**To:** Design. **Subject:** Kick-off, small pneumatic parallel two-jaw gripper

Our customers build small assembly machines and bolt bought grippers onto their own pick-and-place heads. They want a slim air gripper that grips parts from outside and does not give way when the part is pushed into a fixture. We plan for 1,000 a year.

**What it must do**
- Move two opposed jaws 4 mm each, in 0.1 s or less.
- Press with 85 N at each jaw on filtered air at 5 bar, and carry 0.6 kg by friction.
- With the air on, resist 255 N pushing each jaw open, applied 15 mm ahead of the housing. Holding without air is not required.
- Open under power, because parts stick.
- Pull a part that lies off centre to the middle.
- Run 5 million cycles between overhauls, indoors and dry.

**What it must fit**
- Heads stand side by side: at most 52 mm wide, 28 mm thick and 90 mm long with fingers, and 225 g.
- Customers' fingertips: fingers of 5 x 8 mm section, two M3 threads 7 mm apart, the first 4 mm from the end. Closed, the fingers stand 7.5 mm apart.
- Adapters: two M4 threads 25 mm apart in each broad face, with two 3 mm pin holes 12 mm behind them in one face. At the rear, two M4 threads and two 3 mm pin holes on opposite diagonals of a 22 x 15 mm rectangle.
- M5 air ports, both on one narrow side.
- Customers' 4 mm round magnetic switches.

**Cost**
Works cost is to stay below €160.

**Means**
We mill, turn, grind, saw and assemble in house. Outside we can call on foundries, forges, moulders, extruders, sheet metal and spring shops, heat treaters, platers, and the usual dealers in bearings, seals and fasteners.

---

Positions are in mm. x is jaw travel, y runs rearward from the joint between housing and jaw guide, and z is measured from the cylinder axis.

**1. Holding force decides the layout, not grip**

At a friction of 0.15, two jaws at 85 N carry 2 x 0.15 x 85 = 25.5 N. The part weighs 6 N, so there is a factor of 4 for acceleration. The harder demand is 255 N back-force on each jaw.

A piston holding that directly needs 2 x 255 / 0.5 MPa = 1,020 mm², a 36 mm bore. That does not fit in 28 mm of thickness, so the force must be multiplied.

I choose a 16 mm bore and an 11 mm stroke. Thrust is 201 mm² x 0.5 = 100 N. Without losses each jaw gets 100 x 11 / (2 x 4) = 138 N, and I count on about 60% arriving. The cylinder is double acting, and opening on the rod side gives 86 N.

**2. Close by pushing, not by hooking**

A wedge on the rod multiplies force in little room. Acting directly on the jaws, its solid core can only spread them. Closing would then hang on thin outer hooks, where the force is greatest.

So I put a two-armed lever between wedge and jaw on each side. The advancing wedge spreads the rear arms, and the front arms bring the jaws together. This also closes on the full piston area.

- The levers pivot at x = ±13.75, y = 4. The front arm is 10.8 long, so 4 mm of jaw travel is a 21.7° swing.
- Each rear arm carries a 4 mm roller, because sliding contact would waste thrust and wear.

**3. A ramp for travel, a flatter land for holding**

The roller stands 6.7 mm behind the pivot when open and 10 mm when closed, so its lever arm grows. The ramp therefore steepens from 10.5° to 15.5°, which keeps the grip even. A ground land at 12°, 2.3 mm long, takes about the last half millimetre of jaw travel.

- Hold from air alone, without friction, on the land: 50.3 N / sin 12° = 242 N at the roller. Its arm there is 8.35 mm, so the jaw holds 242 x 8.35 / 10.8 = 187 N.
- The same on a 15.5° ramp is only 136 N.
- Friction must supply the rest. I estimate 260 N or more with grease, to be tested.

At 255 N the roller carries 255 x 10.8 / 8.35 = 330 N. The 3 mm lever shaft sees about 580 N in double shear, which is 41 MPa. The front arm's neck, 2.1 wide and 7.9 thick, bends at about 130 MPa.

Outer lips on the wedge, at 13°, pull the levers back so that opening is positive.

**4. Jaws that neither bind nor tip**

The push 15 mm ahead of the housing acts 20.2 mm from the lever's tip: 255 x 20.2 = 5.2 N m per jaw.

Plain slides are cheaper. But at 85 N grip, gripping at the same 15 mm, a 15.5 mm jaw block bears on centres two thirds of its length apart, with 85 x 20.2 / 10.3 = 167 N each. At a friction of 0.1 that loses 33 N of the 85.

I use crossed rollers of 2 mm in two rows of four. The outermost two in each row are 10.5 mm apart, so each takes 5,150 / (2 x 10.5) = 245 N across the way, against a rating of 271 N. The inclined contact itself carries √2 times as much, so the supplier must confirm that the rating is for load across the way.

**5. Keeping the wedge central**

If one jaw meets the part first, the wedge is pushed sideways. Two bronze shoes on a cross pin slide in 5 mm bores above and below it. They and the bronze rod cover take that load and keep both jaws tied to the centre line. The 15.75 piston stays clear of the bore, and only its seal touches.

**6. Cylinder, air and switches in a 25 mm body**

A 16 mm bore leaves 4.5 mm of aluminium above and below. Seats for rod cover, piston and cap widen toward the rear, so one set-up bores them all.

Drillings of 1.5 mm feed both chambers. At 150 mm/s the piston needs 30 cm³/s, or 17 m/s in the drilling. Both M5 ports face one narrow side, so the customer's two tubes leave together. There are no cables inside. A ring magnet on the piston works switches in grooves on both sides.

**7. What €160 and 1,000 a year allow**

- A die-cast body would need a tool, and every bore, seat and thread would still be cut. I mill it from plate.
- Right and left jaws are one part turned over, and so are the levers.
- Lever shafts, cross pin and dowels are standard pins. The rollers come in bought cage strip.
- Hardening and grinding are kept to faces that roll, slide or locate.

**Making**

- Body: 6061-T6, milled, fine bored, anodised.
- Guide and jaws: 16MnCr5, milled; raceways and the jaws' notches case hardened and ground.
- Levers: 16MnCr5, milled, case hardened and ground. The eyes stay soft for peening.
- Wedge rod: 16MnCr5, turned and milled, case hardened and ground, rod hard chromed.
- Follower rollers: 100Cr6, turned, hardened, ground.
- Follower pins: C10C wire, sawn, hardened in the middle.
- Rod cover and shoes: phosphor bronze, turned.
- Piston and stopper screws: stainless 303, turned.
- Magnet holder and rear cap: 6061-T6, turned.
- Bought: caged rollers, pins, screws, nitrile O-rings, urethane dampers, magnet, circlip.

**Assembly**

1. Press the rod cover, with its seal, in from the rear.
2. Peen a roller and pin into each lever. Pass the levers in from the front, then fit shafts and set screws.
3. Bond cross pin and shoes to the wedge in a jig. Pass the wedge in from the front, rod first.
4. Fit the piston from the rear and bolt it to the rod. Add cap and circlip.
5. Press in the dowels and screw on the guide.
6. Screw the inner stopper into each jaw, drop the jaw over its lever's tip, slide in its two caged rows from the end, and close them in with the outer stopper.
7. Test leakage, stroke, force and release.

For service, the circlip gives access to the piston seals. The outer stoppers release rollers and jaws for cleaning and grease.

**Check against the brief**

- Travel, 4 mm each: narrowly missed. The geometry gives 4.0, but play may take about 0.2. Before release the piston's stroke must be lengthened until 4 mm is left with all play taken up, and the stress in the wedge's lips worked out again if its tracks grow too. The model still has the 11 mm stroke and the housing length that goes with it.
- Time, 0.1 s: 11 / 150 = 0.073 s with the throttles set for it; to be tested.
- Grip, 85 N: estimated at 115 to 130 N on the land. On the ramp it is 76 to 89 N, so the low end misses. Fingertips should be cut to meet the work on the land, but that leaves only half a millimetre of jaw travel for parts that vary. Customers must be asked whether theirs keep within it; if not, the ramp must be flatter and the stroke longer. To be tested.
- Payload, 0.6 kg: met by calculation, with a factor of 3.9 even at 76 N.
- Hold, 255 N at 15 mm: to be tested. It applies only on the land, needs air and some friction, and rests on the roller rating in 4. The ramp, with 136 N from air alone, falls short, so this too stays open until customers answer. If the ramp has to change, it must be flat enough to hold 255 N as well.
- Powered opening: met, with 86 N of thrust.
- Centring: provided for; accuracy to be tested.
- Size: met at 46 x 78.8 x 25, against 52 x 90 x 28. Open jaws stay within the 46; the longer stroke may take them to 46 + 2 x 0.2 = 46.4 and makes the housing slightly longer, still inside the limits.
- Mass, 225 g: estimated at 190 to 200 g; to be weighed.
- Fingertips, adapters and ports: met. Fingers are 5 x 8 and 7.5 apart when closed, with M3 threads 4 and 11 from the end. The M4 threads are 25 apart with pin holes 12 behind, the rear holes lie on 22 x 15, and both M5 ports are on one narrow side.
- Switches: the grooves fit them; switching is to be tested.
- 5 million cycles: to be tested. The weak spot is the root of the wedge's lips. I estimate up to 565 MPa when opening against a stuck part and 775 MPa if only one jaw sticks, against a fatigue limit near 860.
- Dry, indoor use: met. The guide has no wiper, so grit and coolant are excluded.
- €160: not costed. The choices in 7 serve it, but works cost must be worked out from machining times and suppliers' prices before release.

design.py (build123d, millimetres) builds the pieces and their assembly, and ends with product, the parts list, where each made piece names the folder of its shop programs. Its other words: bodies: what moves as one, the first standing still; joins: how the copies of a body hold; joints: a tree, each at 0 in the pose drawn; flexible: thin and springy; stops: copies that meet at the end of a range; loops: pins that close a linkage; couples: gears, screws, belts and cables; order: each copy with the way it comes from, and how far; show: about six seconds of the product at work; set: formed after fitting; along: threaded on before the wire is fixed; planet: wheels on a carrier; yearly: how many are made in a year; spec: the ratings, loads, sizes and flows of such a product; aside: pushed off its place meanwhile; drives: what moves each axis; tools: tool points with their payload; tolerances: datums, sizes and fits that matter, by piece. Part 1 of 2:

FILE: design.py
"""Pneumatic parallel gripper with a wedge lock, 16 mm bore, drawn with its jaws closed.

x is the jaws' travel, y the cylinder's axis (fingers toward -y, y = 0 where guide and body meet), z the thickness.
The piston advances to close: its wedge spreads the rollers of two levers, whose front arms bring the jaws together.
"""
import math
from collections import namedtuple

from build123d import *


Thread = namedtuple("Thread", "d pitch depth drilled mouth")  # a tapped hole: thread depth, drill depth, countersink
SIDES = (1, -1)
EDGE = 0.3  # chamfer on outer edges and lead-ins
BREAK = 0.2  # chamfer on small pieces
POINT = 140  # angle of the drills' points

# Body
BODY_W, BODY_L, BODY_T = 32, 49, 25
FLANGE_W, FLANGE_L, FLARE_R = 46, 3.5, 4.5
BEVEL_H, BEVEL_ANGLE = 2, 30  # the flange's four corners
SLOT_H, SLOT_DEPTH = 8, 11  # the levers' slot, through the whole width
ROOM_W, ROOM_R = 20, 3.1  # room for wedge and lever arms
ARM_ROOM_H, ARM_ROOM_DEPTH = 10, 16.8
WEDGE_ROOM_H, WEDGE_ROOM_DEPTH = 8, 26.2
SHOE_BORE, SHOE_Z, SHOE_BORE_DEPTH = 5, 5.5, 21.5  # H7; above and below the wedge, they guide it
SWITCH_X, SWITCH_D, SWITCH_MOUTH = 13, 4.4, 3.3  # grooves for 4 mm round magnetic switches
MOUNT_X, MOUNT_Y = 12.5, 14  # M4 mounting threads in both broad faces
MOUNT = Thread(4, 0.7, 6, 7.2, 4.3)
REAR_MOUNTS = [(side * 11, side * 7.5) for side in SIDES]  # x, z of the M4 threads in the rear face
LOCATOR_D, LOCATOR_DEPTH = 3, 3  # H9 holes for ISO 8734 pins, which place and clock the gripper on its adapter
REAR_LOCATORS = [(-x, z) for x, z in REAR_MOUNTS]  # on the other diagonal
LOCATOR_Y = 26  # the pair in the underside, in line with its threads

# Cylinder
BORE, BORE_FLOOR = 16, 28.6  # H7
COVER_SEAT, COVER_Y = 11, 26.1  # H7
CAP_SEAT, BORE_END, CAP_LEAD = 18, 44, 0.7  # the seat is H9, and narrower than the mouth, so the cap's O-ring clears the circlip's groove
LEAD_L, LEAD_ANGLE = 0.6, 30  # lead-ins for the O-rings
CLIP_BORE, CLIP_T, CLIP_GROOVE, CLIP_SLOT = 19, 1, 20, 1.1  # DIN 472 19 x 1
CLIP_LUG, CLIP_BACK, CLIP_HOLE, CLIP_GAP = 4.1, 2.2, 2, 5

# Air
PORT = Thread(5, 0.8, 5, 6.5, 5.6)  # M5 x 0.8 pneumatic ports
PORT_Z, OPEN_Y, CLOSE_Y = 6.8, 20, 40
AIRWAY_D = 1.5
RISER_X, RISER_Z, RISER_PAST = 4.4, 5.6, 0.5  # opening air goes across from its port, then along to the floor of the bore
SLANT_L = 4.8  # closing air enters square through the bore's lead-in, behind the piston seal's last place
BAR = 5  # highest working pressure
# With greased faces (friction 0.08 to 0.1) and 10 N of seal drag each jaw presses with 76 to 89 N anywhere on the ramp.
# In the last half millimetre the rollers stand on the lock: 115 to 130 N, and it takes 260 N or more to push a jaw back.
# The lock needs its air; a check valve in the user's closing line keeps the grip when the supply fails.
GRIP, HOLD = 85, 255  # N at each jaw; the fingertips are cut to meet the work on the lock

# Guide
GUIDE_L, GUIDE_T, GUIDE_CORNER = 12, 24, 1
CHANNEL_H, CHANNEL_DEPTH = 9, 7.5
WINDOW_W, WINDOW_H, WINDOW_R = 40.4, 8.4, 1.6
SCREW_X, SCREW_Z, SCREW_L = 18.25, 9, 12
SCREW_HOLE, COUNTERBORE_D, COUNTERBORE_MOUTH, COUNTERBORE_DEPTH = 2.9, 5.2, 5.5, 4
SCREW = Thread(2.5, 0.45, 4.8, 5.6, 2.8)
DOWEL_D, DOWEL_L, DOWEL_IN_BODY, DOWEL_SLIP = 2.5, 10, 6, 2.52
DOWELS = [(side * 9, -SCREW_Z) for side in SIDES]  # x, z; both in one rail
DOWEL_SLOT = 3.3  # the guide's second hole is a slot that points at the first
REAM_STOCK, REAM_SPARE = 0.2, 1  # the drill is this much thinner than the reamer, and goes this much deeper

# Jaws and their crossed roller ways
JAW_STROKE = 4
JAW_IN, JAW_OUT, JAW_FRONT, JAW_BACK, JAW_H = 2, 17.5, -14, -4.7, 8
FINGER_IN, FINGER_W, FINGER_TIP, FINGER_ROOT = 3.75, 5, -29.8, 1.5
FINGER_HOLES = [FINGER_TIP + 4 + 7 * k for k in range(2)]
FINGER = Thread(3, 0.5, FINGER_W, FINGER_W, 3.6)  # M3 for the user's fingertips
NOTCH_W, NOTCH_FLOOR, NOTCH_R = 4, -8, 0.5  # takes the lever's tip
STEP_X, STEP_Y = 8.6, -6.8  # the back is set in here to clear the wedge's nose
RACE_Y = -10
# A roller is rated 271 N, so a jaw bears 5.7 N m: HOLD out to 17 mm ahead of the guide, the lock's own grip out to 38 mm.
ROLLER_D, ROLLER_L, ROLLER_EDGE, ROLLER_PITCH, ROLLERS = 2, 1.9, 0.1, 3.5, 4  # picked by size for 0 to 0.003 of preload
RELIEF_W, RELIEF_DEPTH = 0.4, 0.1  # run-out for the wheel at the root of each vee
JAW_ENTRY, GUIDE_ENTRY = 2.8, 2.6  # countersinks that lead the rollers into the vees
CAGE_W, CAGE_T, CAGE_SPINE, CAGE_END, CAGE_PLAY = 3.9, 0.3, 2.5, 0.4, 0.04
STOPPER_D, STOPPER_HEAD, STOPPER_EDGE, STOPPER_SLOT, STOPPER_SLOT_DEPTH = 8, 1.5, 0.8, 1, 0.9
STOPPER_L, STOPPER_NECK_D, STOPPER_NECK_L = 4, 1.8, 1.2
STOPPER_TURN = 19  # where the slots stand when tight

# Levers
PIVOT_X, PIVOT_Y = 13.75, 4
SHAFT_D, SHAFT_L, SHAFT_KNOCK_OUT = 3, 16, 2.5
SET_SCREW_L, SET_SCREW_SUNK = 3, 1  # a short plug: it only keeps the shaft on its shoulder
SET_SCREW = Thread(5, 0.8, 5.2, 6.4, 5.5)
LEVER_T, LEVER_BORE = 7.9, 3.03
FRONT_ARM, TIP_D, TIP_ARC, NECK_AT = 10.8, 3.97, 27, 2.6  # the tip is round for TIP_ARC each way from its widest
FOLLOWER = Vector(-6.9, 10)  # from the pivot
FOLLOWER_D, FOLLOWER_L, FOLLOWER_BORE = 4, 4, 2.1  # a roller that turns on its greased pin
PIN_D, PIN_SEAT, PIN_HEAD, EYE_R = 2, 2.02, 2.6, 2.2  # the pin is hard in the middle; its soft ends are peened into the eyes' countersinks
CLEFT_W, CLEFT_FLOOR, CLEFT_ANGLE, CLEFT_R = 4.2, 3.1, 160, 0.5  # the rear arm straddles the wedge

# Wedge rod and piston
STROKE = 11
WEDGE_T, WEDGE_W, WEDGE_NOSE_W, WEDGE_FRONT, WEDGE_WIDEST, WEDGE_BACK, WEDGE_R = 4, 19.2, 18.4, -6.4, 6, 14.8, 2  # the nose carries both lips
RECESS_W, RECESS_Y, RECESS_R = 4.8, -5.6, 1.6  # the nose is set back round the heads of the inner stoppers
# The ramp steepens as the follower's lever arm grows, which keeps the grip even; it is milled to size before hardening
RAMP_FOOT, RAMP_TOP, RAMP_R = 10.5, 15.5, 120
LOCK_ANGLE, LOCK_L, LOCK_R = 12, 2.3, 10  # the flatter, ground land that follows it
TRACK_PLAY, TRACK_OVERRUN, TRACK_R = 0.08, 0.8, 1.9  # the track runs on past the open end, with no pocket to fall into
SHOE_Y, SHOE_D, SHOE_L = 6.5, 4.98, 6  # two shoes on a cross pin take the wedge's side load
CROSS_PIN_D, CROSS_PIN_L, CROSS_PIN_SEAT = 3, 14, 3.03  # wedge, pin and shoes are bonded in a jig that centres them; the bores keep them captive
ROD_BORE, ROD_D, ROD_NECK_D, ROD_NECK_L = 6, 5.97, 5.5, 0.8
ROD_CHROME = 0.01  # a side; the rod's size and tolerance hold over its chrome
BOLT_L, BOLT_HOLE, BOLT_HEAD_D, BOLT_HEAD_H, BOLT_ROOM = 6, 3.4, 5.7, 1.65, 6.2
BOLT = Thread(3, 0.5, 5.4, 6.4, 3.3)
PISTON_D, PISTON_LAND, PISTON_HEAD = 15.75, 0.7, 3.2  # shoes and rod cover keep it clear of the bore
PISTON_RECESS, PILOT_DEPTH, PILOT_RING_AT, PISTON_WEB = 1.1, 3.4, 1.6, 0.8  # a ring in the pilot shuts the way past the bolt
MAGNET_D, MAGNET_BORE, MAGNET_T, MAGNET_PLAY = 12, 9, 1.5, 0.2
HOLDER_FLOOR, HOLDER_FLANGE, HOLDER_GAP = 0.6, 0.5, 0.05  # the gap keeps the bolt's force off the magnet
DAMPER_D, DAMPER_BORE, DAMPER_T, DAMPER_SEAT, DAMPER_SUNK = 11, 7, 0.8, 11.4, 0.3
COVER_D, COVER_L = 11.03, 3.2  # pressed in with sealant
CAP_D, CAP_T, CAP_LAND, CAP_DISH = 17.95, 2.9, 0.5, 13  # the magnet runs into its dish
CAP_BOSS_D, CAP_BOSS_H, CAP_POCKET = 9, 0.9, 0.8  # the bolt's head runs into its pocket
Ring = namedtuple("Ring", "bore cord groove width")  # an O-ring, and the diameter and width of its groove
PISTON_RING = Ring(13, 1.5, 13.5, 1.9)
ROD_RING = Ring(6, 1, 7.65, 1.3)
CAP_RING = Ring(16, 1, 16.45, 1.3)


def slope(angle):
    """The way that leans outward from +y by this angle."""
    return Vector(0, 1).rotate(Axis.Z, -angle)


def crossing(a, a_angle, b, b_angle):
    """Where two sloping lines through these points meet."""
    return a + slope(a_angle) * ((b - a).cross(slope(b_angle)).Z / slope(a_angle).cross(slope(b_angle)).Z)


# What follows from these
AXIS_Z = BODY_T / 2
FLARE_END = FLANGE_L + (FLANGE_W - BODY_W) / 2
BEVEL_W = BEVEL_H * math.tan(math.radians(BEVEL_ANGLE))
LEAD_SLOPE = math.tan(math.radians(LEAD_ANGLE))
LEAD_W = LEAD_L * LEAD_SLOPE
CLIP_Y = BORE_END + CAP_T  # where the groove begins
CAP_Y = BORE_END + CLIP_SLOT - CLIP_T  # the air holds cap and circlip against the groove's rear wall
PORTS = [(OPEN_Y, PORT_Z), (CLOSE_Y, -PORT_Z)]
TO_PORT = Vector(BODY_W / 2 - PORT.drilled, 0, -PORT_Z).normalized()
SLANT_AT = TO_PORT * (BORE + LEAD_W) / 2 + Vector(0, BORE_END - LEAD_L / 2)
SLANT_WAY = (TO_PORT - Vector(0, LEAD_SLOPE)).normalized()
SCREWS = [(a * SCREW_X, b * SCREW_Z) for b in SIDES for a in SIDES]
DOWEL_IN_GUIDE = DOWEL_L - DOWEL_IN_BODY + 0.5
SHAFT_TOP = BODY_T / 2 - SET_SCREW_SUNK - SET_SCREW_L
RACE_Z = (JAW_H + CHANNEL_H) / 4
VEE = ROLLER_D / math.sqrt(2)  # from the rollers' centres to the root of each vee
ROW = [(k - (ROLLERS - 1) / 2) * ROLLER_PITCH for k in range(ROLLERS)]
ROW_X = (JAW_IN + JAW_OUT) / 2 + JAW_STROKE / 4  # a cage goes half as far as its jaw
CAGE_L = ROW[-1] - ROW[0] + ROLLER_D + 2 * CAGE_END  # with its travel it stays between the stoppers
PIVOT = Vector(PIVOT_X, PIVOT_Y)
LEVER_HOLES = [(Vector(), LEVER_BORE, LEVER_BORE + 2 * BREAK), (FOLLOWER, PIN_SEAT, PIN_HEAD)]  # place, bore, countersink
SWING = math.degrees(math.asin(JAW_STROKE / FRONT_ARM))
TRACK_CLOSED = PIVOT + FOLLOWER  # where the follower stands in the wedge's track
TRACK_OPEN = PIVOT + FOLLOWER.rotate(Axis.Z, SWING) - Vector(0, STROKE)
TRACK_WAY = (TRACK_CLOSED - TRACK_OPEN).normalized()
TRACK_ANGLE = math.degrees(math.asin(TRACK_WAY.X))
LIP_ANGLE = TRACK_ANGLE + math.degrees(TRACK_PLAY / (TRACK_CLOSED - TRACK_OPEN).length)
LIP = TRACK_OPEN + slope(LIP_ANGLE + 90) * FOLLOWER_D / 2  # on the straight outer flank, which pulls the jaws open
LOCK = TRACK_CLOSED - slope(LOCK_ANGLE + 90) * FOLLOWER_D / 2  # on the inner flank, which closes them
KNEE = LOCK - slope(LOCK_ANGLE) * LOCK_L
FOOT = TRACK_OPEN - slope(RAMP_FOOT + 90) * (FOLLOWER_D / 2 + TRACK_PLAY)
TRACK_END = TRACK_OPEN - TRACK_WAY * (FOLLOWER_D / 2 + TRACK_OVERRUN)
COVER_END = COVER_Y + COVER_L
ROD_RING_AT = (COVER_L - ROD_RING.width) / 2
PISTON_Y = COVER_END + DAMPER_T - PISTON_RECESS
PISTON_L = PILOT_DEPTH + PISTON_WEB
ROD_END = PISTON_Y + PILOT_DEPTH
HUB_D = MAGNET_BORE - MAGNET_PLAY
HOLDER_L = PISTON_HEAD + MAGNET_T + HOLDER_GAP + HOLDER_FLANGE - PISTON_L
CAP_FLOOR = PISTON_Y + PISTON_L + HOLDER_L + STROKE + DAMPER_T - CAP_Y  # depth of the rear damper's seat
THRUST = BAR / 10 * math.pi * BORE**2 / 4

# Outlines: corners (x, y, radius), anticlockwise
BODY_HALF = [(FLANGE_W / 2, 0, 0), (FLANGE_W / 2, FLANGE_L, 0), (BODY_W / 2, FLARE_END, FLARE_R), (BODY_W / 2, BODY_L, 0)]
BODY_PLAN = BODY_HALF + [(-x, y, r) for x, y, r in reversed(BODY_HALF)]
JAW_PLAN = [
    (FINGER_IN, FINGER_TIP + EDGE, 0), (FINGER_IN + EDGE, FINGER_TIP, 0),
    (FINGER_IN + FINGER_W - EDGE, FINGER_TIP, 0), (FINGER_IN + FINGER_W, FINGER_TIP + EDGE, 0),
    (FINGER_IN + FINGER_W, JAW_FRONT, FINGER_ROOT), (JAW_OUT - EDGE, JAW_FRONT, 0), (JAW_OUT, JAW_FRONT + EDGE, 0),
    (JAW_OUT, JAW_BACK, 0), (STEP_X + JAW_BACK - STEP_Y, JAW_BACK, 0), (STEP_X, STEP_Y, FINGER_ROOT),
    (JAW_IN, STEP_Y, 0), (JAW_IN, JAW_FRONT, 0), (FINGER_IN, JAW_FRONT, FINGER_ROOT),
]
TIP_END = Vector(TIP_D / 2, 0).rotate(Axis.Z, -TIP_ARC)
TIP_WIDEST = TIP_D / 2 / math.cos(math.radians(TIP_ARC))
TIP_HALF = [(TIP_END.X, TIP_END.Y - FRONT_ARM, 0), (TIP_WIDEST, -FRONT_ARM, TIP_D / 2),
            (TIP_WIDEST - NECK_AT * math.tan(math.radians(TIP_ARC)), NECK_AT - FRONT_ARM, 2.1)]
LEVER_PLAN = [
    (3.8, 2.2, 3),  # hub
    (FOLLOWER.X + EYE_R, 6, 2.5),
    (FOLLOWER.X + EYE_R, FOLLOWER.Y + EYE_R, EYE_R), (FOLLOWER.X - EYE_R, FOLLOWER.Y + EYE_R, EYE_R),
    (FOLLOWER.X - EYE_R, 3.5, 4),  # knee
    (-3, -1, 2.5),
    *[(-x, y, r) for x, y, r in reversed(TIP_HALF)], *TIP_HALF,
]
WEDGE_HALF = [(WEDGE_NOSE_W / 2, WEDGE_FRONT, WEDGE_R), (WEDGE_W / 2, WEDGE_WIDEST, 0), (WEDGE_W / 2, WEDGE_BACK, 0)]
WEDGE_PLAN = WEDGE_HALF + [(-x, y, r) for x, y, r in reversed(WEDGE_HALF)]
RECESS_HALF = [(RECESS_W / 2 + RECESS_W, RECESS_Y - RECESS_W, 0), (RECESS_W / 2, RECESS_Y, RECESS_R)]  # its flanks run out at 45 degrees
RECESS_PLAN = RECESS_HALF + [(-x, y, r) for x, y, r in reversed(RECESS_HALF)]


def track_plan(side, stock=0):
    """One track, open to the rear; stock is left on lock and lip."""
    lock, lip = LOCK + slope(LOCK_ANGLE + 90) * stock, LIP - slope(LIP_ANGLE + 90) * stock
    crest = crossing(lock, LOCK_ANGLE, Vector(0, WEDGE_BACK - BREAK), 90)
    behind = crest + Vector(-FOLLOWER_D, FOLLOWER_D)
    return [(side * p.X, p.Y, r) for p, r in (
        (behind, 0), (crest, 0), (crossing(lock, LOCK_ANGLE, KNEE, RAMP_TOP), LOCK_R), (crossing(KNEE, RAMP_TOP, FOOT, RAMP_FOOT), RAMP_R),
        (crossing(FOOT, RAMP_FOOT, TRACK_END, TRACK_ANGLE + 90), TRACK_R), (crossing(lip, LIP_ANGLE, TRACK_END, TRACK_ANGLE + 90), TRACK_R),
        (crossing(lip, LIP_ANGLE, behind, 90), 0))]


def bevelled(width, height, along, up):
    """Corners of a rectangle whose own corners are cut off."""
    w, h = width / 2, height / 2
    right = [(w - along, -h, 0), (w, up - h, 0), (w, h - up, 0), (w - along, h, 0)]
    return right + [(-x, -y, r) for x, y, r in right]


FLANGE_FACE = bevelled(FLANGE_W, BODY_T, BEVEL_W, BEVEL_H)
GUIDE_FACE = bevelled(FLANGE_W, GUIDE_T, GUIDE_CORNER, GUIDE_CORNER)


def outline(corners, plane=Plane.XY):
    """A sketch through corners (x, y) or (x, y, radius)."""
    with BuildSketch(plane) as sketch:
        with BuildLine():
            ring = [Vector(*c[:2]) for c in corners]
            ends = []
            for k, corner in enumerate(corners):
                radius = corner[2] if len(corner) > 2 else 0
                back, on = (ring[k - 1] - ring[k]).normalized(), (ring[(k + 1) % len(ring)] - ring[k]).normalized()
                cut = radius / math.tan(math.radians(back.get_angle(on)) / 2) if radius else 0
                ends.append((ring[k] + back * cut, ring[k] + on * cut))
                if radius:
                    TangentArc(*ends[k], tangent=-back)
            for (_, start), (end, _) in zip(ends, ends[1:] + ends[:1]):
                if (end - start).length > 1e-6:
                    Line(start, end)
        make_face()
    return sketch.sketch


def point_length(d):
    return d / 2 / math.tan(math.radians(POINT / 2))


def hole_form(steps, mouth=0, flat=False):
    """The room of a hole that goes down from z = 0 in steps (diameter, depth), with a countersink and a drill's point."""
    first, (last, deepest) = steps[0][0], steps[-1]
    wall, top = ([(mouth / 2, 0)], (mouth - first) / 2) if mouth else ([], 0)
    for d, depth in steps:
        wall += [(d / 2, -top), (d / 2, -depth)]
        top = depth
    with BuildPart() as form:
        revolve(outline([(0, 0), *wall, (0, -deepest - (0 if flat else point_length(last)))], Plane.XZ), Axis.Z)
    return form.part


def tapped(thread, flat=False):
    return hole_form([(thread.d, thread.depth), (thread.d - thread.pitch, thread.drilled)], thread.mouth, flat)


def reamed(d, depth):
    return hole_form([(d, depth), (round(d - REAM_STOCK, 1), depth + REAM_SPARE)], d + 2 * EDGE)


def facing(at, normal):
    return Plane(at, z_dir=normal).location


def vee(way, root):
    """Section (y, z) of a roller groove whose root is at that height and points up (1) or down (-1)."""
    half = [(RELIEF_W / 2, RELIEF_DEPTH), (RELIEF_W / 2, -RELIEF_W / 2), (VEE, -VEE)]
    return [(RACE_Y + y, root + way * z) for y, z in half + [(-y, z) for y, z in reversed(half)]]


def slot_section(mouth, floor, width, lead, radius=0):
    """Section (y, across) of a slot with a chamfered mouth."""
    wall = [(mouth, width / 2 + lead, 0), (mouth + math.copysign(lead, floor - mouth), width / 2, 0), (floor, width / 2, radius)]
    return wall + [(y, -across, r) for y, across, r in reversed(wall)]


def entry(mouth):
    """A countersink on the axis of a row of rollers."""
    with BuildPart() as cone:
        Cone(0, mouth / 2, mouth / 2, align=(Align.CENTER, Align.CENTER, Align.MAX))
    return cone.part


def make_body():
    side_face, top = BODY_W / 2, BODY_T / 2
    with BuildPart() as body:
        extrude(outline(BODY_PLAN), top, both=True)
        extrude(outline(FLANGE_FACE, Plane.XZ), BODY_L, both=True, mode=Mode.INTERSECT)
        ends = body.faces().sort_by(Axis.Y)
        chamfer(ends[0].edges() + ends[-1].edges(), EDGE)

        # Lever slot with its lead-in, the room behind it, and the bores for the wedge's shoes
        extrude(outline(slot_section(0, SLOT_DEPTH, SLOT_H, EDGE), Plane.YZ), FLANGE_W, both=True, mode=Mode.SUBTRACT)
        for height, depth in ((ARM_ROOM_H, ARM_ROOM_DEPTH), (WEDGE_ROOM_H, WEDGE_ROOM_DEPTH)):
            with BuildSketch(Plane.XZ):
                RectangleRounded(ROOM_W, height, ROOM_R)
            extrude(amount=-depth, mode=Mode.SUBTRACT)
        with Locations(*[facing((0, 0, side * SHOE_Z), (0, -1, 0)) for side in SIDES]):
            add(reamed(SHOE_BORE, SHOE_BORE_DEPTH), mode=Mode.SUBTRACT)

        # Rod cover seat, bore, cap seat and circlip groove
        cover, bore, cap, mouth = COVER_SEAT / 2, BORE / 2, CAP_SEAT / 2, CLIP_BORE / 2
        revolve(outline([
            (0, COVER_Y), (cover, COVER_Y), (cover, BORE_FLOOR - EDGE), (cover + EDGE * LEAD_SLOPE, BORE_FLOOR),
            (bore, BORE_FLOOR), (bore, BORE_END - LEAD_L), (bore + LEAD_W, BORE_END), (cap, BORE_END),
            (cap, CLIP_Y - CAP_LEAD), (cap + CAP_LEAD * LEAD_SLOPE, CLIP_Y),
            (CLIP_GROOVE / 2, CLIP_Y), (CLIP_GROOVE / 2, CLIP_Y + CLIP_SLOT), (mouth, CLIP_Y + CLIP_SLOT),
            (mouth, BODY_L - EDGE), (mouth + EDGE * LEAD_SLOPE, BODY_L), (0, BODY_L)]), Axis.Y, mode=Mode.SUBTRACT)

        # Switch grooves
        with BuildSketch(Plane.XZ.offset(-BODY_L)):
            with Locations((SWITCH_X, 0)):
                Circle(SWITCH_D / 2)
                Rectangle(side_face, SWITCH_MOUTH, align=(Align.MIN, Align.CENTER))
            mirror(about=Plane.YZ)
        extrude(amount=BODY_L - SLOT_DEPTH, mode=Mode.SUBTRACT)

        # Ports and airways
        with Locations(*[facing((side_face, y, z), (1, 0, 0)) for y, z in PORTS]):
            add(tapped(PORT, flat=True), mode=Mode.SUBTRACT)
        for at, way, length in (((side_face, OPEN_Y, RISER_Z), Vector(-1, 0), side_face - RISER_X + RISER_PAST),
                                ((RISER_X, BORE_FLOOR, RISER_Z), Vector(0, -1), BORE_FLOOR - OPEN_Y + RISER_PAST),
                                (SLANT_AT - SLANT_WAY * AIRWAY_D, SLANT_WAY, SLANT_L + AIRWAY_D)):
            with Locations(facing(at, -way)):
                add(hole_form([(AIRWAY_D, length)]), mode=Mode.SUBTRACT)

        # Lever shaft seats, each with its set screw thread and a knock-out hole
        with Locations(*[(side * PIVOT_X, PIVOT_Y, top) for side in SIDES]):
            add(tapped(SET_SCREW), mode=Mode.SUBTRACT)
            add(hole_form([(SHAFT_D, top - SHAFT_TOP + SHAFT_L), (SHAFT_KNOCK_OUT, BODY_T)]), mode=Mode.SUBTRACT)

        # Mounting threads, and the pin holes beside them
        with Locations(*[facing((a * MOUNT_X, MOUNT_Y, b * top), (0, 0, b)) for a in SIDES for b in SIDES],
                       *[facing((x, BODY_L, z), (0, 1, 0)) for x, z in REAR_MOUNTS]):
            add(tapped(MOUNT), mode=Mode.SUBTRACT)
        with Locations(*[facing((side * MOUNT_X, LOCATOR_Y, -top), (0, 0, -1)) for side in SIDES],
                       *[facing((x, BODY_L, z), (0, 1, 0)) for x, z in REAR_LOCATORS]):
            add(reamed(LOCATOR_D, LOCATOR_DEPTH), mode=Mode.SUBTRACT)

        # The guide's screws and dowels
        with Locations(*[facing((x, 0, z), (0, -1, 0)) for x, z in SCREWS]):
            add(tapped(SCREW), mode=Mode.SUBTRACT)
        with Locations(*[facing((x, 0, z), (0, -1, 0)) for x, z in DOWELS]):
            add(reamed(DOWEL_D, DOWEL_IN_BODY), mode=Mode.SUBTRACT)
    return body.part


def make_guide():
    with BuildPart() as guide:
        extrude(outline(GUIDE_FACE, Plane.XZ), GUIDE_L, dir=(0, -1, 0))
        ends = guide.faces().sort_by(Axis.Y)
        chamfer(ends[0].edges() + ends[-1].edges(), BREAK)

        # Channel with its two raceways
        extrude(outline(slot_section(-GUIDE_L, CHANNEL_DEPTH - GUIDE_L, CHANNEL_H, BREAK), Plane.YZ), FLANGE_W, both=True, mode=Mode.SUBTRACT)
        for side in SIDES:
            extrude(outline(vee(side, side * (RACE_Z + VEE)), Plane.YZ), FLANGE_W, both=True, mode=Mode.SUBTRACT)
        with Locations(*[facing((a * FLANGE_W / 2, RACE_Y, b * RACE_Z), (a, 0, 0)) for a in SIDES for b in SIDES]):
            add(entry(GUIDE_ENTRY), mode=Mode.SUBTRACT)

        # Window for the levers
        with BuildSketch(Plane.XZ):
            RectangleRounded(WINDOW_W, WINDOW_H, WINDOW_R)
        extrude(amount=GUIDE_L, mode=Mode.SUBTRACT)

        with Locations(*[facing((x, -GUIDE_L, z), (0, -1, 0)) for x, z in SCREWS]):
            add(hole_form([(COUNTERBORE_D, COUNTERBORE_DEPTH), (SCREW_HOLE, GUIDE_L)], COUNTERBORE_MOUTH, flat=True), mode=Mode.SUBTRACT)

        # A round hole for one dowel, a slot for the other
        with Locations(facing((DOWELS[0][0], 0, DOWELS[0][1]), (0, 1, 0))):
            add(reamed(DOWEL_SLIP, DOWEL_IN_GUIDE), mode=Mode.SUBTRACT)
        with BuildSketch(Plane.XZ):
            with Locations(DOWELS[1]):
                SlotOverall(DOWEL_SLOT, DOWEL_SLIP)
        extrude(amount=DOWEL_IN_GUIDE, mode=Mode.SUBTRACT)
        chamfer(guide.edges(Select.LAST).group_by(Axis.Y)[-1], EDGE)
    return guide.part


def make_jaw():
    """The right jaw; turned over, it is the left one."""
    with BuildPart() as jaw:
        extrude(outline(JAW_PLAN), JAW_H / 2, both=True)
        flats = jaw.faces().sort_by(Axis.Z)
        chamfer(flats[0].edges() + flats[-1].edges(), BREAK)
        for side in SIDES:
            extrude(outline(vee(-side, side * (RACE_Z - VEE)), Plane.YZ), JAW_OUT, both=True, mode=Mode.SUBTRACT)
        with Locations(*[facing((JAW_OUT, RACE_Y, side * RACE_Z), (1, 0, 0)) for side in SIDES]):
            add(entry(JAW_ENTRY), mode=Mode.SUBTRACT)

        # Notch for the lever's tip
        notch = [(PIVOT_X + across, y, r) for y, across, r in slot_section(JAW_BACK, NOTCH_FLOOR, NOTCH_W, EDGE, NOTCH_R)]
        extrude(outline(notch), JAW_H, both=True, mode=Mode.SUBTRACT)

        # Threads for the stoppers and the fingertips
        with Locations(facing((JAW_OUT, RACE_Y, 0), (1, 0, 0)), facing((JAW_IN, RACE_Y, 0), (-1, 0, 0))):
            add(tapped(SCREW), mode=Mode.SUBTRACT)
        with Locations(*[facing((FINGER_IN + FINGER_W * (side > 0), y, 0), (side, 0, 0)) for y in FINGER_HOLES for side in SIDES]):
            add(hole_form([(FINGER.d, FINGER_W)], FINGER.mouth, flat=True), mode=Mode.SUBTRACT)
    return jaw.part


def make_lever():
    """The right lever about its pivot; turned over, it is the left one."""
    reach = 3 * FRONT_ARM
    with BuildPart() as lever:
        extrude(outline(LEVER_PLAN), LEVER_T / 2, both=True)
        flats = lever.faces().sort_by(Axis.Z)
        chamfer(flats[0].edges() + flats[-1].edges(), EDGE)

        # Rear arm: two cheeks, with the follower roller between them
        with BuildSketch(Plane.XZ.rotated((0, 0, CLEFT_ANGLE))):
            with Locations((CLEFT_FLOOR, 0)):
                RectangleRounded(reach, CLEFT_W, CLEFT_R, align=(Align.MIN, Align.CENTER))
        extrude(amount=reach, both=True, mode=Mode.SUBTRACT)
        for at, d, mouth in LEVER_HOLES:
            with Locations(*[facing(at + Vector(0, 0, side * LEVER_T / 2), (0, 0, side)) for side in SIDES]):
                add(hole_form([(d, LEVER_T)], mouth, flat=True), mode=Mode.SUBTRACT)
    return lever.part


def make_follower_pin():
    """As peened."""
    end, sunk = LEVER_T / 2, (PIN_HEAD - PIN_D) / 2
    with BuildPart() as pin:
        revolve(outline([(0, -end), (PIN_HEAD / 2, -end), (PIN_D / 2, sunk - end), (PIN_D / 2, end - sunk), (PIN_HEAD / 2, end), (0, end)], Plane.XZ), Axis.Z)
    return pin.part


def make_follower_roller():
    with BuildPart() as roller:
        Cylinder(FOLLOWER_D / 2, FOLLOWER_L)
        chamfer(roller.edges().filter_by(GeomType.CIRCLE), BREAK)
        with Locations(*[facing((0, 0, side * FOLLOWER_L / 2), (0, 0, side)) for side in SIDES]):
            add(hole_form([(FOLLOWER_BORE, FOLLOWER_L)], FOLLOWER_BORE + 2 * BREAK, flat=True), mode=Mode.SUBTRACT)
    return roller.part


def make_wedge_rod():
    with BuildPart() as rod:
        extrude(outline(WEDGE_PLAN), WEDGE_T / 2, both=True)
        extrude(outline(RECESS_PLAN), WEDGE_T, both=True, mode=Mode.SUBTRACT)
        for side in SIDES:
            extrude(outline(track_plan(side)), WEDGE_T, both=True, mode=Mode.SUBTRACT)
        ends = rod.edges().filter_by(Axis.X).group_by(Axis.Y)[-1].group_by(Axis.X)
        chamfer(ends[0] + ends[-1], EDGE)  # the lips lead the wedge into the levers' clefts
        with Locations(*[facing((0, SHOE_Y, side * WEDGE_T / 2), (0, 0, side)) for side in SIDES]):
            add(hole_form([(CROSS_PIN_SEAT, WEDGE_T)], CROSS_PIN_D + 2 * BREAK, flat=True), mode=Mode.SUBTRACT)

        neck, r = WEDGE_BACK + ROD_NECK_L, ROD_D / 2
        revolve(outline([(0, WEDGE_BACK), (ROD_NECK_D / 2, WEDGE_BACK), (ROD_NECK_D / 2, neck), (r, neck),
                         (r, ROD_END - LEAD_L), (r - LEAD_W, ROD_END), (0, ROD_END)]), Axis.Y)
        with Locations(facing((0, ROD_END, 0), (0, 1, 0))):
            add(tapped(BOLT), mode=Mode.SUBTRACT)
    return rod.part


def make_shoe():
    """It slides along y; the cross pin lies along z."""
    with BuildPart() as shoe:
        Cylinder(SHOE_D / 2, SHOE_L, rotation=(90, 0, 0))
        chamfer(shoe.edges().filter_by(GeomType.CIRCLE), EDGE)
        Hole(CROSS_PIN_SEAT / 2)
    return shoe.part


def groove(ring, at, r):
    """Four corners (r, z) of an O-ring's groove in a face of radius r."""
    return [(r, at), (ring.groove / 2, at), (ring.groove / 2, at + ring.width), (r, at + ring.width)]


def make_piston():
    """Its rod side is on z = 0; the magnet sits on its hub."""
    r, hub, pilot = PISTON_D / 2, HUB_D / 2, ROD_BORE / 2
    with BuildPart() as piston:
        revolve(outline([
            (DAMPER_SEAT / 2, 0), (r - BREAK, 0), (r, BREAK), *groove(PISTON_RING, PISTON_LAND, r),
            (r, PISTON_HEAD), (hub, PISTON_HEAD), (hub, PISTON_L - BREAK), (hub - BREAK, PISTON_L), (BOLT_HOLE / 2, PISTON_L),
            (BOLT_HOLE / 2, PILOT_DEPTH), (pilot, PILOT_DEPTH), *reversed(groove(ROD_RING, PILOT_RING_AT, pilot)),
            (pilot, PISTON_RECESS + BREAK), (pilot + BREAK, PISTON_RECESS), (DAMPER_SEAT / 2, PISTON_RECESS)], Plane.XZ), Axis.Z)
    return piston.part


def make_magnet_holder():
    with BuildPart() as holder:
        Cylinder(HUB_D / 2, HOLDER_L, align=(Align.CENTER, Align.CENTER, Align.MIN))
        with Locations((0, 0, HOLDER_L)):
            Cylinder(MAGNET_D / 2, HOLDER_FLANGE, align=(Align.CENTER, Align.CENTER, Align.MAX))
            CounterBoreHole(BOLT_HOLE / 2, BOLT_ROOM / 2, HOLDER_L - HOLDER_FLOOR, HOLDER_L)
    return holder.part


def make_rod_cover():
    """Its wedge side is on z = 0."""
    r, bore = COVER_D / 2, ROD_BORE / 2
    with BuildPart() as cover:
        revolve(outline([
            (bore + EDGE, 0), (r - BREAK, 0), (r, BREAK), (r, COVER_L), (bore, COVER_L),
            *reversed(groove(ROD_RING, ROD_RING_AT, bore)), (bore, EDGE)], Plane.XZ), Axis.Z)
    return cover.part


def make_rear_cap():
    """Its piston side is on z = 0."""
    r, dish, seat, boss, pocket = CAP_D / 2, CAP_DISH / 2, DAMPER_SEAT / 2, CAP_BOSS_D / 2, BOLT_ROOM / 2
    with BuildPart() as cap:
        revolve(outline([
            (dish, 0), (r - BREAK, 0), (r, BREAK), *groove(CAP_RING, CAP_LAND, r), (r, CAP_T), (boss, CAP_T),
            (boss, CAP_T + CAP_BOSS_H - EDGE), (boss - EDGE, CAP_T + CAP_BOSS_H), (0, CAP_T + CAP_BOSS_H),
            (0, CAP_FLOOR + CAP_POCKET), (pocket, CAP_FLOOR + CAP_POCKET), (pocket, CAP_FLOOR),
            (seat, CAP_FLOOR), (seat, CAP_FLOOR - DAMPER_SUNK), (dish, CAP_FLOOR - DAMPER_SUNK)], Plane.XZ), Axis.Z)
    return cap.part


def make_stopper_screw():
    r, shank, neck = STOPPER_D / 2, SCREW.d / 2, STOPPER_NECK_D / 2
    with BuildPart() as screw:
        revolve(outline([
            (0, -STOPPER_L), (neck, -STOPPER_L), (shank, shank - neck - STOPPER_L), (shank, -STOPPER_NECK_L),
            (neck, -STOPPER_NECK_L), (neck, 0), (r, 0), (r, STOPPER_HEAD - STOPPER_EDGE),
            (r - STOPPER_EDGE, STOPPER_HEAD), (0, STOPPER_HEAD)], Plane.XZ), Axis.Z)
        with Locations((0, 0, STOPPER_HEAD)):
            Box(2 * STOPPER_D, STOPPER_SLOT, 2 * STOPPER_SLOT_DEPTH, mode=Mode.SUBTRACT)
    return screw.part


# Bought parts

def lean(hand, k):
    """The place of a roller in its cage. Each lies square to its neighbours, and the end ones lean against the moment of the grip."""
    return Pos(ROW[k], 0, 0) * Rot(-45 * hand * (-1) ** k, 0, 0)


def make_roller_cage(hand=1):
    """A length of resin strip whose pockets close round the rollers; cut one pocket further on, it is of the other hand."""
    with BuildPart() as cage:
        with BuildSketch(Plane.YZ):
            Rectangle(CAGE_W, CAGE_T)
            RegularPolygon(CAGE_SPINE / 2, 4)
        extrude(amount=CAGE_L / 2, both=True)
        with Locations(*[lean(hand, k) for k in range(ROLLERS)]):
            Cylinder((ROLLER_D + CAGE_PLAY) / 2, ROLLER_L + CAGE_PLAY, mode=Mode.SUBTRACT)
    return cage.part


def make_roller(d, length, edge):
    with BuildPart() as roller:
        Cylinder(d / 2, length)
        chamfer(roller.edges().filter_by(GeomType.CIRCLE), edge)
    return roller.part


def make_dowel(d, length):
    """ISO 8734, its lead on z = 0."""
    lead = d / 6
    with BuildPart() as pin:
        revolve(outline([(0, 0), (d / 2 - lead * math.tan(math.radians(15)), 0), (d / 2, lead),
                         (d / 2, length, 0.08 * d), (0, length)], Plane.XZ), Axis.Z)
    return pin.part


def make_screw(d, length, head, key, socket):
    """A screw with a hexagon socket; head is its half section from z = 0 up, empty for a set screw."""
    tip = 0.12 * d
    section = [(0, -length), (d / 2 - tip, -length), (d / 2, tip - length), (d / 2, 0), *head]
    top = section[-1][1]
    with BuildPart() as screw:
        revolve(outline([*section, (0, top)], Plane.XZ), Axis.Z)
        with BuildSketch(Plane.XY.offset(top)):
            RegularPolygon(key / 2, 6, major_radius=False)
        extrude(amount=-socket, mode=Mode.SUBTRACT)
    return screw.part


def make_guide_screw():
    return make_screw(SCREW.d, SCREW_L, [(2.25, 0), (2.25, 2.5, 0.25), (1.5, 2.5)], 2, 1.4)


def make_piston_bolt():
    r = BOLT_HEAD_D / 2
    return make_screw(BOLT.d, BOLT_L, [(r, 0), (r, 0.4), (0.75 * r, BOLT_HEAD_H, 1.5), (1.2, BOLT_HEAD_H)], 2, 1.1)


def make_set_screw():
    return make_screw(SET_SCREW.d, SET_SCREW_L, [], 2.5, 1.8)


def make_o_ring(ring):
    with BuildPart() as o_ring:
        Torus((ring.bore + ring.cord) / 2, ring.cord / 2)
    return o_ring.part


def make_washer(d, bore, thickness):
    with BuildPart() as washer:
        with BuildSketch():
            Circle(d / 2)
            Circle(bore / 2, mode=Mode.SUBTRACT)
        extrude(amount=thickness)
    return washer.part


def make_circlip():
    """DIN 472, sprung into its groove."""
    outer = CLIP_GROOVE / 2
    reach, across = outer - CLIP_LUG + CLIP_HOLE, CLIP_GAP / 2 + CLIP_HOLE
    turn = math.asin(across / reach)
    with BuildPart() as ring:
        with BuildSketch() as flat:
            Circle(outer + CLIP_BACK)
            with Locations((0, -0.2 * CLIP_BACK)):
                Circle(outer - 0.8 * CLIP_BACK, mode=Mode.SUBTRACT)
            with Locations(Location((0, 0, 0), (0, 0, math.degrees(turn)))):
                with Locations((-CLIP_GAP / 4, -outer)):
                    Rectangle(2 * CLIP_HOLE + CLIP_GAP / 2, 2 * CLIP_LUG)
            mirror(about=Plane.YZ)
            Circle(outer, mode=Mode.INTERSECT)
            Rectangle(CLIP_GAP, 2 * outer, align=(Align.CENTER, Align.MAX), mode=Mode.SUBTRACT)
            fillet(flat.vertices(), 0.2 * CLIP_BACK)
            with Locations(*[(side * across, -reach * math.cos(turn)) for side in SIDES]):
                Circle(CLIP_HOLE / 2, mode=Mode.SUBTRACT)
        extrude(amount=CLIP_T)
    return ring.part


# Places
CENTRE = Pos(0, 0, AXIS_Z)
HANDS = [CENTRE, CENTRE * Rot(0, 180, 0)]  # right, left
ROWS = [hand * Pos(ROW_X, RACE_Y, level * RACE_Z) for hand in HANDS for level in SIDES]


def roller_places(n):
    """Row 1 to 4."""
    return [ROWS[n - 1] * lean(SIDES[(n - 1) % 2], k) for k in range(ROLLERS)]


def on_axis(y):
    """On the cylinder's axis, the piece's z pointing to the rear."""
    return CENTRE * Pos(0, y, 0) * Rot(-90, 0, 0)

if __name__ == "__main__":
    jaw, lever, stopper, follower, shoe = make_jaw(), make_lever(), make_stopper_screw(), make_follower_roller(), make_shoe()
    roller, cage, mirrored_cage = make_roller(ROLLER_D, ROLLER_L, ROLLER_EDGE), make_roller_cage(1), make_roller_cage(-1)
    shaft, dowel, pin = make_dowel(SHAFT_D, SHAFT_L), make_dowel(DOWEL_D, DOWEL_L), make_follower_pin()
    guide_screw, set_screw, damper = make_guide_screw(), make_set_screw(), make_washer(DAMPER_D, DAMPER_BORE, DAMPER_T)
    rod_ring = make_o_ring(ROD_RING)
    assembly = Compound(children=[
        CENTRE * make_body(),  # Body-1
        CENTRE * make_guide(),  # Guide-1
        *[CENTRE * Pos(x, COUNTERBORE_DEPTH - GUIDE_L, z) * Rot(90, 0, 30) * guide_screw for x, z in SCREWS],  # Guide screw, thread lock
        *[CENTRE * Pos(x, DOWEL_IN_BODY, z) * Rot(90, 0, 0) * dowel for x, z in DOWELS],  # Guide dowel
        *[hand * jaw for hand in HANDS],  # Jaw
        *[hand * Pos(x, RACE_Y, 0) * Rot(-STOPPER_TURN, 0, 0) * Rot(0, side * 90, 90) * stopper for hand in HANDS for x, side in zip((JAW_OUT, JAW_IN), SIDES)],  # Stopper screw, thread lock
        *[row * cage for row in ROWS[::2]],  # Roller cage
        *[row * mirrored_cage for row in ROWS[1::2]],  # Mirrored roller cage
        *[place * roller for k in range(len(ROWS)) for place in roller_places(k + 1)],  # Roller
        *[hand * Pos(PIVOT) * lever for hand in HANDS],  # Lever
        *[hand * Pos(TRACK_CLOSED) * pin for hand in HANDS],  # Follower pin
        *[hand * Pos(TRACK_CLOSED) * follower for hand in HANDS],  # Follower roller
        *[CENTRE * Pos(side * PIVOT_X, PIVOT_Y, SHAFT_TOP - SHAFT_L) * shaft for side in SIDES],  # Lever shaft
        *[CENTRE * Pos(side * PIVOT_X, PIVOT_Y, SHAFT_TOP + SET_SCREW_L) * set_screw for side in SIDES],  # Set screw, thread lock
        CENTRE * make_wedge_rod(),  # Wedge rod-1
        CENTRE * Pos(0, SHOE_Y, -CROSS_PIN_L / 2) * make_dowel(CROSS_PIN_D, CROSS_PIN_L),  # Cross pin-1
        *[CENTRE * Pos(0, SHOE_Y, side * SHOE_Z) * shoe for side in SIDES],  # Shoe
        on_axis(COVER_Y) * make_rod_cover(),  # Rod cover-1
        *[on_axis(y + ROD_RING.width / 2) * rod_ring for y in (COVER_Y + ROD_RING_AT, PISTON_Y + PILOT_RING_AT)],  # Rod seal
        on_axis(PISTON_Y) * make_piston(),  # Piston-1
        on_axis(PISTON_Y + PISTON_LAND + PISTON_RING.width / 2) * make_o_ring(PISTON_RING),  # Piston seal-1
        on_axis(PISTON_Y + PISTON_HEAD) * make_washer(MAGNET_D, MAGNET_BORE, MAGNET_T),  # Ring magnet-1
        on_axis(PISTON_Y + PISTON_L) * make_magnet_holder(),  # Magnet holder-1
        on_axis(PISTON_Y + PISTON_L + HOLDER_FLOOR) * make_piston_bolt(),  # Piston bolt, thread lock-1
        *[on_axis(y) * damper for y in (COVER_END, CAP_Y + CAP_FLOOR - DAMPER_T)],  # Damper
        on_axis(CAP_Y) * make_rear_cap(),  # Rear cap-1
        on_axis(CAP_Y + CAP_LAND + CAP_RING.width / 2) * make_o_ring(CAP_RING),  # Cap O-ring-1
        on_axis(CAP_Y + CAP_T) * make_circlip(),  # Circlip-1
    ])


def spot(x, y, z=0):
    return [x, y, AXIS_Z + z]


def row_of(n):
    """The rollers of row 1 to 4."""
    return [f"Roller-{(n - 1) * ROLLERS + k + 1}" for k in range(ROLLERS)]


def cage_of(n):
    return f"{'Roller cage' if n % 2 else 'Mirrored roller cage'}-{(n + 1) // 2}"


def roll_axis(place, side):
    """A roller's axis, pointing so that it turns forward as its jaw opens."""
    axis = place.z_axis.direction
    return list(axis * math.copysign(1, axis.Y * side * (AXIS_Z - place.position.Z)))


def lever_steps(n, side, hand):
    return [
        {"group": f"{hand} lever", "steps": [
            {"put": [f"Lever-{n}"]},
            {"put": [f"Follower roller-{n}"], "from": REAR, "travel": 6},
            {"put": [f"Follower pin-{n}"], "from": [0, 0, side], "travel": 12}]},
        {"put": [f"@{hand} lever"], "from": FRONT, "travel": 20},
        {"put": [f"Lever shaft-{n}"], "from": ABOVE, "travel": 24},
        {"put": [f"Set screw, thread lock-{n}"], "from": ABOVE, "travel": 8},
    ]


def jaw_steps(n, side):
    """The jaw drops into the channel; its two caged rows go in together from the end, and the outer stopper shuts them in."""
    return [
        {"group": f"jaw {n}", "steps": [
            {"put": [f"Jaw-{n}"]},
            {"put": [f"Stopper screw, thread lock-{2 * n}"], "from": [-side, 0, 0], "travel": 8}]},
        {"put": [f"@jaw {n}"], "from": FRONT, "travel": 12},
        {"put": [copy for row in (2 * n - 1, 2 * n) for copy in (cage_of(row), *row_of(row))], "from": [side, 0, 0], "travel": 22},
        {"put": [f"Stopper screw, thread lock-{2 * n - 1}"], "from": [side, 0, 0], "travel": 12},
    ]


def o_ring(ring):
    return {"bought": f"ORING {ring.bore:g}x{ring.cord:g}", "material": "rubber NBR", "finish": "black rubber"}


def dowel_pin(d, length):
    return {"bought": f"hardened dowel pin {d:g} m6 x {length:g}, steel, ISO 8734", "material": "hardened steel, 60 HRC", "finish": "ground steel"}


def fit(at, size, **more):
    return {"at": list(at), "size": size, **more}


def placed(band, *points):
    return [{"at": list(at), "place": band} for at in points]


def ring_groove(ring, at, size):
    return fit((ring.groove / 2, 0, at + ring.width / 2), size, ra=0.8)


def raceways(way):
    """The four flanks of the guide's vees (1) or the jaw's (-1), where the rollers bear. The rollers are graded to suit what is measured."""
    return placed(0.004, *[(ROW_X, RACE_Y + a * VEE / 2, b * (RACE_Z + way * VEE / 2)) for a in SIDES for b in SIDES])


def limits(datums, *features):
    return {"general": "ISO 2768-mK", "datums": [list(at) for at in datums], "features": list(features)}


HAND_NAMES = list(zip((1, 2), SIDES, ("right", "left")))
WAYS = [(2 * jaw - k, jaw, side, hand) for jaw, side, hand in HAND_NAMES for k in (1, 0)]  # the four rows of rollers
FRONT, REAR, ABOVE = [0, -1, 0], [0, 1, 0], [0, 0, 1]
CAGED_ROLLERS = f"crossed roller cage strip, {ROLLERS} retained rollers {ROLLER_D} x {ROLLER_L} grade G2, pitch {ROLLER_PITCH}"

product = {
    "name": "Pneumatic parallel two-jaw gripper with wedge lock, 16 mm bore",
    "yearly": 1000,
    "pieces": {
        "Body": {"folder": "body", "material": "aluminium 6061-T6", "finish": "anodised aluminium"},
        "Guide": {"folder": "guide", "material": "case-hardening steel 16MnCr5", "finish": "#cdbcb4 nickel"},
        "Jaw": {"folder": "jaw", "material": "case-hardening steel 16MnCr5", "finish": "#cdbcb4 nickel",
                "threads": [{"male": False, "d": SCREW.d, "pitch": SCREW.pitch, "from": [x, RACE_Y, 0], "to": [x - side * SCREW.depth, RACE_Y, 0]}
                            for x, side in zip((JAW_OUT, JAW_IN), SIDES)]},
        "Lever": {"folder": "lever", "material": "case-hardening steel 16MnCr5", "finish": "blackened steel"},
        "Wedge rod": {"folder": "wedge_rod", "material": "case-hardening steel 16MnCr5", "finish": "chrome"},
        "Piston": {"folder": "piston", "material": "stainless steel 303", "finish": "stainless steel"},
        "Magnet holder": {"folder": "magnet_holder", "material": "aluminium 6061-T6", "finish": "anodised aluminium"},
        "Rod cover": {"folder": "rod_cover", "material": "phosphor bronze", "finish": "bronze"},
        "Rear cap": {"folder": "rear_cap", "material": "aluminium 6061-T6", "finish": "anodised aluminium"},
        "Stopper screw, thread lock": {"folder": "stopper_screw", "material": "stainless steel 303", "finish": "stainless steel",
                                       "threads": [{"male": True, "d": SCREW.d, "pitch": SCREW.pitch, "from": [0, 0, -STOPPER_NECK_L], "to": [0, 0, -STOPPER_L]}]},
        "Follower roller": {"folder": "follower_roller", "material": "bearing steel 100Cr6", "finish": "ground steel"},
        "Shoe": {"folder": "shoe", "material": "phosphor bronze", "finish": "bronze"},
        **{name: {"bought": CAGED_ROLLERS, "material": "acetal (POM)", "finish": "dark grey plastic"} for name in ("Roller cage", "Mirrored roller cage")},
        "Roller": {"bought": CAGED_ROLLERS, "material": "bearing steel 100Cr6, 62 HRC", "finish": "ground steel"},
        "Follower pin": {"folder": "follower_pin", "material": "cold-heading steel C10C", "finish": "ground steel", "set": True},
        "Cross pin": dowel_pin(CROSS_PIN_D, CROSS_PIN_L),
        "Lever shaft": dowel_pin(SHAFT_D, SHAFT_L),
        "Guide dowel": dowel_pin(DOWEL_D, DOWEL_L),
        "Guide screw, thread lock": {"bought": f"ISO4762 M{SCREW.d}x{SCREW_L}", "finish": "stainless steel"},
        "Set screw, thread lock": {"bought": f"ISO4026 M{SET_SCREW.d}x{SET_SCREW_L}", "finish": "stainless steel"},
        "Piston bolt, thread lock": {"bought": f"ISO7380 M{BOLT.d}x{BOLT_L}", "finish": "stainless steel"},
        "Piston seal": o_ring(PISTON_RING),
        "Rod seal": o_ring(ROD_RING),
        "Cap O-ring": o_ring(CAP_RING),
        "Damper": {"bought": f"urethane rubber washer {DAMPER_D} x {DAMPER_BORE} x {DAMPER_T}, 90 Shore A", "material": "polyurethane rubber", "finish": "#c8a050 rubber"},
        "Ring magnet": {"bought": f"ring magnet {MAGNET_D} x {MAGNET_BORE} x {MAGNET_T}, magnetised along, neodymium", "material": "neodymium magnet", "finish": "nickel", "grams": 0.55},
        "Circlip": {"bought": "bore circlip DIN 472 19 x 1, groove 20 x 1.1", "material": "spring steel", "finish": "blackened spring steel", "grams": 0.8, "flexible": True},
    },
    "tolerances": {
        "Body": limits(
            [(0, 0, SCREW_Z + 1), (COVER_SEAT / 2, COVER_Y + 1, 0)],
            fit((BORE / 2, BORE_END - STROKE, 0), "H7", position=0.02, ra=0.4),
            fit((COVER_SEAT / 2, COVER_Y + 1, 0), "H7"),
            fit((CAP_SEAT / 2, BORE_END + 1, 0), "H9", ra=0.8),
            *[fit((side * PIVOT_X, PIVOT_Y, -SLOT_H / 2 - 1), "H7", d=SHAFT_D, position=0.03) for side in SIDES],
            *[fit((0, SHOE_Y, side * (SHOE_Z + SHOE_BORE / 2)), "H7", position=0.02, ra=0.8) for side in SIDES],
            *[fit((x, DOWEL_IN_BODY / 2, z), "H7", d=DOWEL_D, position=0.03) for x, z in DOWELS],
            *[fit((x, BODY_L - LOCATOR_DEPTH / 2, z), "H9", d=LOCATOR_D, position=0.04) for x, z in REAR_LOCATORS],
            *[fit((side * MOUNT_X, LOCATOR_Y, (LOCATOR_DEPTH - BODY_T) / 2), "H9", d=LOCATOR_D, position=0.04) for side in SIDES],
            *placed(0.02, *[(BODY_W / 2 + 2, PIVOT_Y, side * SLOT_H / 2) for side in SIDES],
                    (0, BORE_END, CAP_SEAT / 2 - EDGE), (0, CLIP_Y + CLIP_SLOT, CLIP_GROOVE / 2 - BREAK)),
            *placed(0.05, (0, COVER_Y, COVER_SEAT / 2 - 1), (0, BORE_FLOOR, -BORE / 2 + 1), *[(side * ROOM_W / 2, OPEN_Y, 0) for side in SIDES])),
        "Guide": limits(
            [(0, 0, SCREW_Z), (DOWELS[0][0] + DOWEL_SLIP / 2, -DOWEL_IN_GUIDE / 2, DOWELS[0][1])],
            fit((DOWELS[0][0], -DOWEL_IN_GUIDE / 2, DOWELS[0][1]), "H9", d=DOWEL_SLIP, position=0.03),
            *placed(0.01, *[(DOWELS[1][0], -DOWEL_IN_GUIDE / 2, DOWELS[1][1] + side * DOWEL_SLIP / 2) for side in SIDES]), *raceways(1)),
        "Jaw": limits(
            [(FINGER_IN, sum(FINGER_HOLES) / 2, 0)],
            *raceways(-1), *placed(0.005, *[(PIVOT_X + side * NOTCH_W / 2, PIVOT_Y - FRONT_ARM, 0) for side in SIDES]),
            *placed(0.05, *[(x, JAW_FRONT + 1, JAW_H / 2 - 1) for x in (JAW_IN, JAW_OUT)])),
        "Lever": limits(
            [(0, -FRONT_ARM / 2, LEVER_T / 2), (LEVER_BORE / 2, 0, 0)],
            fit((LEVER_BORE / 2, 0, 0), "JS6", ra=0.4), fit((TIP_D / 2, -FRONT_ARM, 0), "js9", position=0.03),
            fit((FOLLOWER.X + PIN_SEAT / 2, FOLLOWER.Y, CLEFT_W / 2 + 1), "H9", position=0.03),
            *placed(0.01, (0, -FRONT_ARM / 2, -LEVER_T / 2)), *placed(0.02, *[(FOLLOWER.X, FOLLOWER.Y - EYE_R, side * CLEFT_W / 2) for side in SIDES])),
        "Follower pin": limits([(PIN_D / 2, 0, 0)], fit((PIN_D / 2, 0, 0), "h6", ra=0.2)),
        "Follower roller": limits(
            [(FOLLOWER_D / 2, 0, 0)], fit((FOLLOWER_D / 2, 0, 0), "h6", ra=0.2), fit((FOLLOWER_BORE / 2, 0, 0), "JS10", position=0.02),
            *placed(0.03, *[(FOLLOWER_D / 2 - 0.5, 0, side * FOLLOWER_L / 2) for side in SIDES])),
        "Wedge rod": limits(
            [(ROD_D / 2, OPEN_Y, 0), (ROD_D / 2 - 1, ROD_END, 0)],
            fit((0, OPEN_Y + 2, 0), "js6", d=ROD_D, ra=0.2), fit((CROSS_PIN_SEAT / 2, SHOE_Y, 0), "H7", position=0.02),
            *placed(0.01, *[(0, 0, side * WEDGE_T / 2) for side in SIDES],
                    *[(side * p.X, p.Y, 0) for p in (LOCK - slope(LOCK_ANGLE), LIP) for side in SIDES]),
            *placed(0.05, (ROD_BORE / 2 + 1, WEDGE_BACK, 0), *[(side * WEDGE_W / 2, WEDGE_BACK - 2, 0) for side in SIDES])),
        "Shoe": limits([(SHOE_D / 2, 0, 0)], fit((SHOE_D / 2, 0, 0), "h7", ra=0.8), fit((CROSS_PIN_SEAT / 2, 0, 0), "H8", position=0.05)),
        "Rod cover": limits(
            [(COVER_D / 2 - 1, 0, 0), (COVER_D / 2, 0, COVER_L / 2)],
            fit((COVER_D / 2, 0, COVER_L / 2), "js6"), fit((ROD_BORE / 2, 0, COVER_L - EDGE), "H7", position=0.02),
            ring_groove(ROD_RING, ROD_RING_AT, "H9"), *placed(0.03, (COVER_D / 2 - 1, 0, COVER_L))),
        "Piston": limits(
            [(ROD_BORE / 2 - 0.5, 0, PILOT_DEPTH), (ROD_BORE / 2, 0, PILOT_DEPTH - BREAK)],
            fit((ROD_BORE / 2, 0, PILOT_DEPTH - BREAK), "H8"), fit((PISTON_D / 2, 0, PISTON_HEAD - EDGE), "h9", position=0.03),
            fit((HUB_D / 2, 0, PISTON_HEAD + EDGE), "h10"), ring_groove(PISTON_RING, PISTON_LAND, "h9"), ring_groove(ROD_RING, PILOT_RING_AT, "H9"),
            *placed(0.03, (DAMPER_D / 2 - 1, 0, PISTON_RECESS), (HUB_D / 2 - 1, 0, PISTON_L), (MAGNET_D / 2, 0, PISTON_HEAD))),
        "Magnet holder": limits(
            [(HUB_D / 2 - 1, 0, 0)], fit((HUB_D / 2, 0, BREAK), "h10"),
            *placed(0.03, *[(MAGNET_D / 2 - 1, 0, z) for z in (HOLDER_L - HOLDER_FLANGE, HOLDER_L)])),
        "Rear cap": limits(
            [(CAP_D / 2 - 1, 0, CAP_T), (CAP_D / 2, 0, CAP_T - EDGE)],
            fit((CAP_D / 2, 0, CAP_T - EDGE), "h9"), ring_groove(CAP_RING, CAP_LAND, "h9"),
            *placed(0.03, (CAP_D / 2 - 1, 0, 0), (DAMPER_D / 2 - 1, 0, CAP_FLOOR))),
    },
    "bodies": {
        "body": ["Body-1"],
        "piston": ["Piston-1", "Wedge rod-1", "Cross pin-1", "Shoe-1", "Shoe-2", "Piston seal-1", "Rod seal-2", "Ring magnet-1", "Magnet holder-1", "Piston bolt, thread lock-1", "Damper-1"],
        **{f"{hand} lever": [f"Lever-{n}", f"Follower pin-{n}"] for n, _, hand in HAND_NAMES},
        **{f"{hand} follower": [f"Follower roller-{n}"] for n, _, hand in HAND_NAMES},
        **{f"{hand} jaw": [f"Jaw-{n}", f"Stopper screw, thread lock-{2 * n - 1}", f"Stopper screw, thread lock-{2 * n}"] for n, _, hand in HAND_NAMES},
        **{f"cage {n}": [cage_of(n)] for n, *_ in WAYS},
        **{copy.lower(): [copy] for n, *_ in WAYS for copy in row_of(n)},
    },
    "joins": [
        ["Rod cover-1", "Body-1", "press"],
        ["Damper-1", "Piston-1", "glue"],
        ["Damper-2", "Rear cap-1", "glue"],
        ["Ring magnet-1", "Piston-1", "glue"],
        # m6 pins in H7 seats are only a light drive fit; what keeps them in is the set screw or the guide over them
        *[[f"{pin}-{n}", "Body-1", "press"] for n in (1, 2) for pin in ("Lever shaft", "Guide dowel")],
        *[[f"Follower pin-{n}", f"Lever-{n}", "stake"] for n in (1, 2)],
        *[["Cross pin-1", copy, "glue"] for copy in ("Wedge rod-1", "Shoe-1", "Shoe-2")],
    ],
    "joints": [
        {"name": "piston", "type": "slide", "on": "body", "moves": "piston", "at": spot(0, PISTON_Y), "axis": REAR, "range": [0, STROKE]},
        *[{"name": f"{hand} lever", "type": "hinge", "on": "body", "moves": f"{hand} lever", "at": spot(side * PIVOT_X, PIVOT_Y), "axis": [0, 0, side], "range": [0, SWING]}
          for _, side, hand in HAND_NAMES],
        *[{"name": f"{hand} follower", "type": "hinge", "on": f"{hand} lever", "moves": f"{hand} follower", "at": spot(side * TRACK_CLOSED.X, TRACK_CLOSED.Y), "axis": [0, 0, side]}
          for _, side, hand in HAND_NAMES],
        *[{"name": f"{hand} jaw", "type": "slide", "on": "body", "moves": f"{hand} jaw", "at": spot(side * ROW_X, RACE_Y), "axis": [side, 0, 0], "range": [0, JAW_STROKE]}
          for _, side, hand in HAND_NAMES],
        *[{"name": f"cage {n}", "type": "slide", "on": "body", "moves": f"cage {n}", "at": list(ROWS[n - 1].position), "axis": [side, 0, 0], "range": [0, JAW_STROKE / 2]}
          for n, _, side, _ in WAYS],
        *[{"name": copy.lower(), "type": "hinge", "on": f"cage {n}", "moves": copy.lower(), "at": list(place.position), "axis": roll_axis(place, side)}
          for n, _, side, _ in WAYS for copy, place in zip(row_of(n), roller_places(n))],
    ],
    "stops": [
        {"joint": "piston", "at": 0, "between": ["Damper-1", "Rod cover-1"]},
        {"joint": "piston", "at": STROKE, "between": ["Magnet holder-1", "Damper-2"]},
    ],
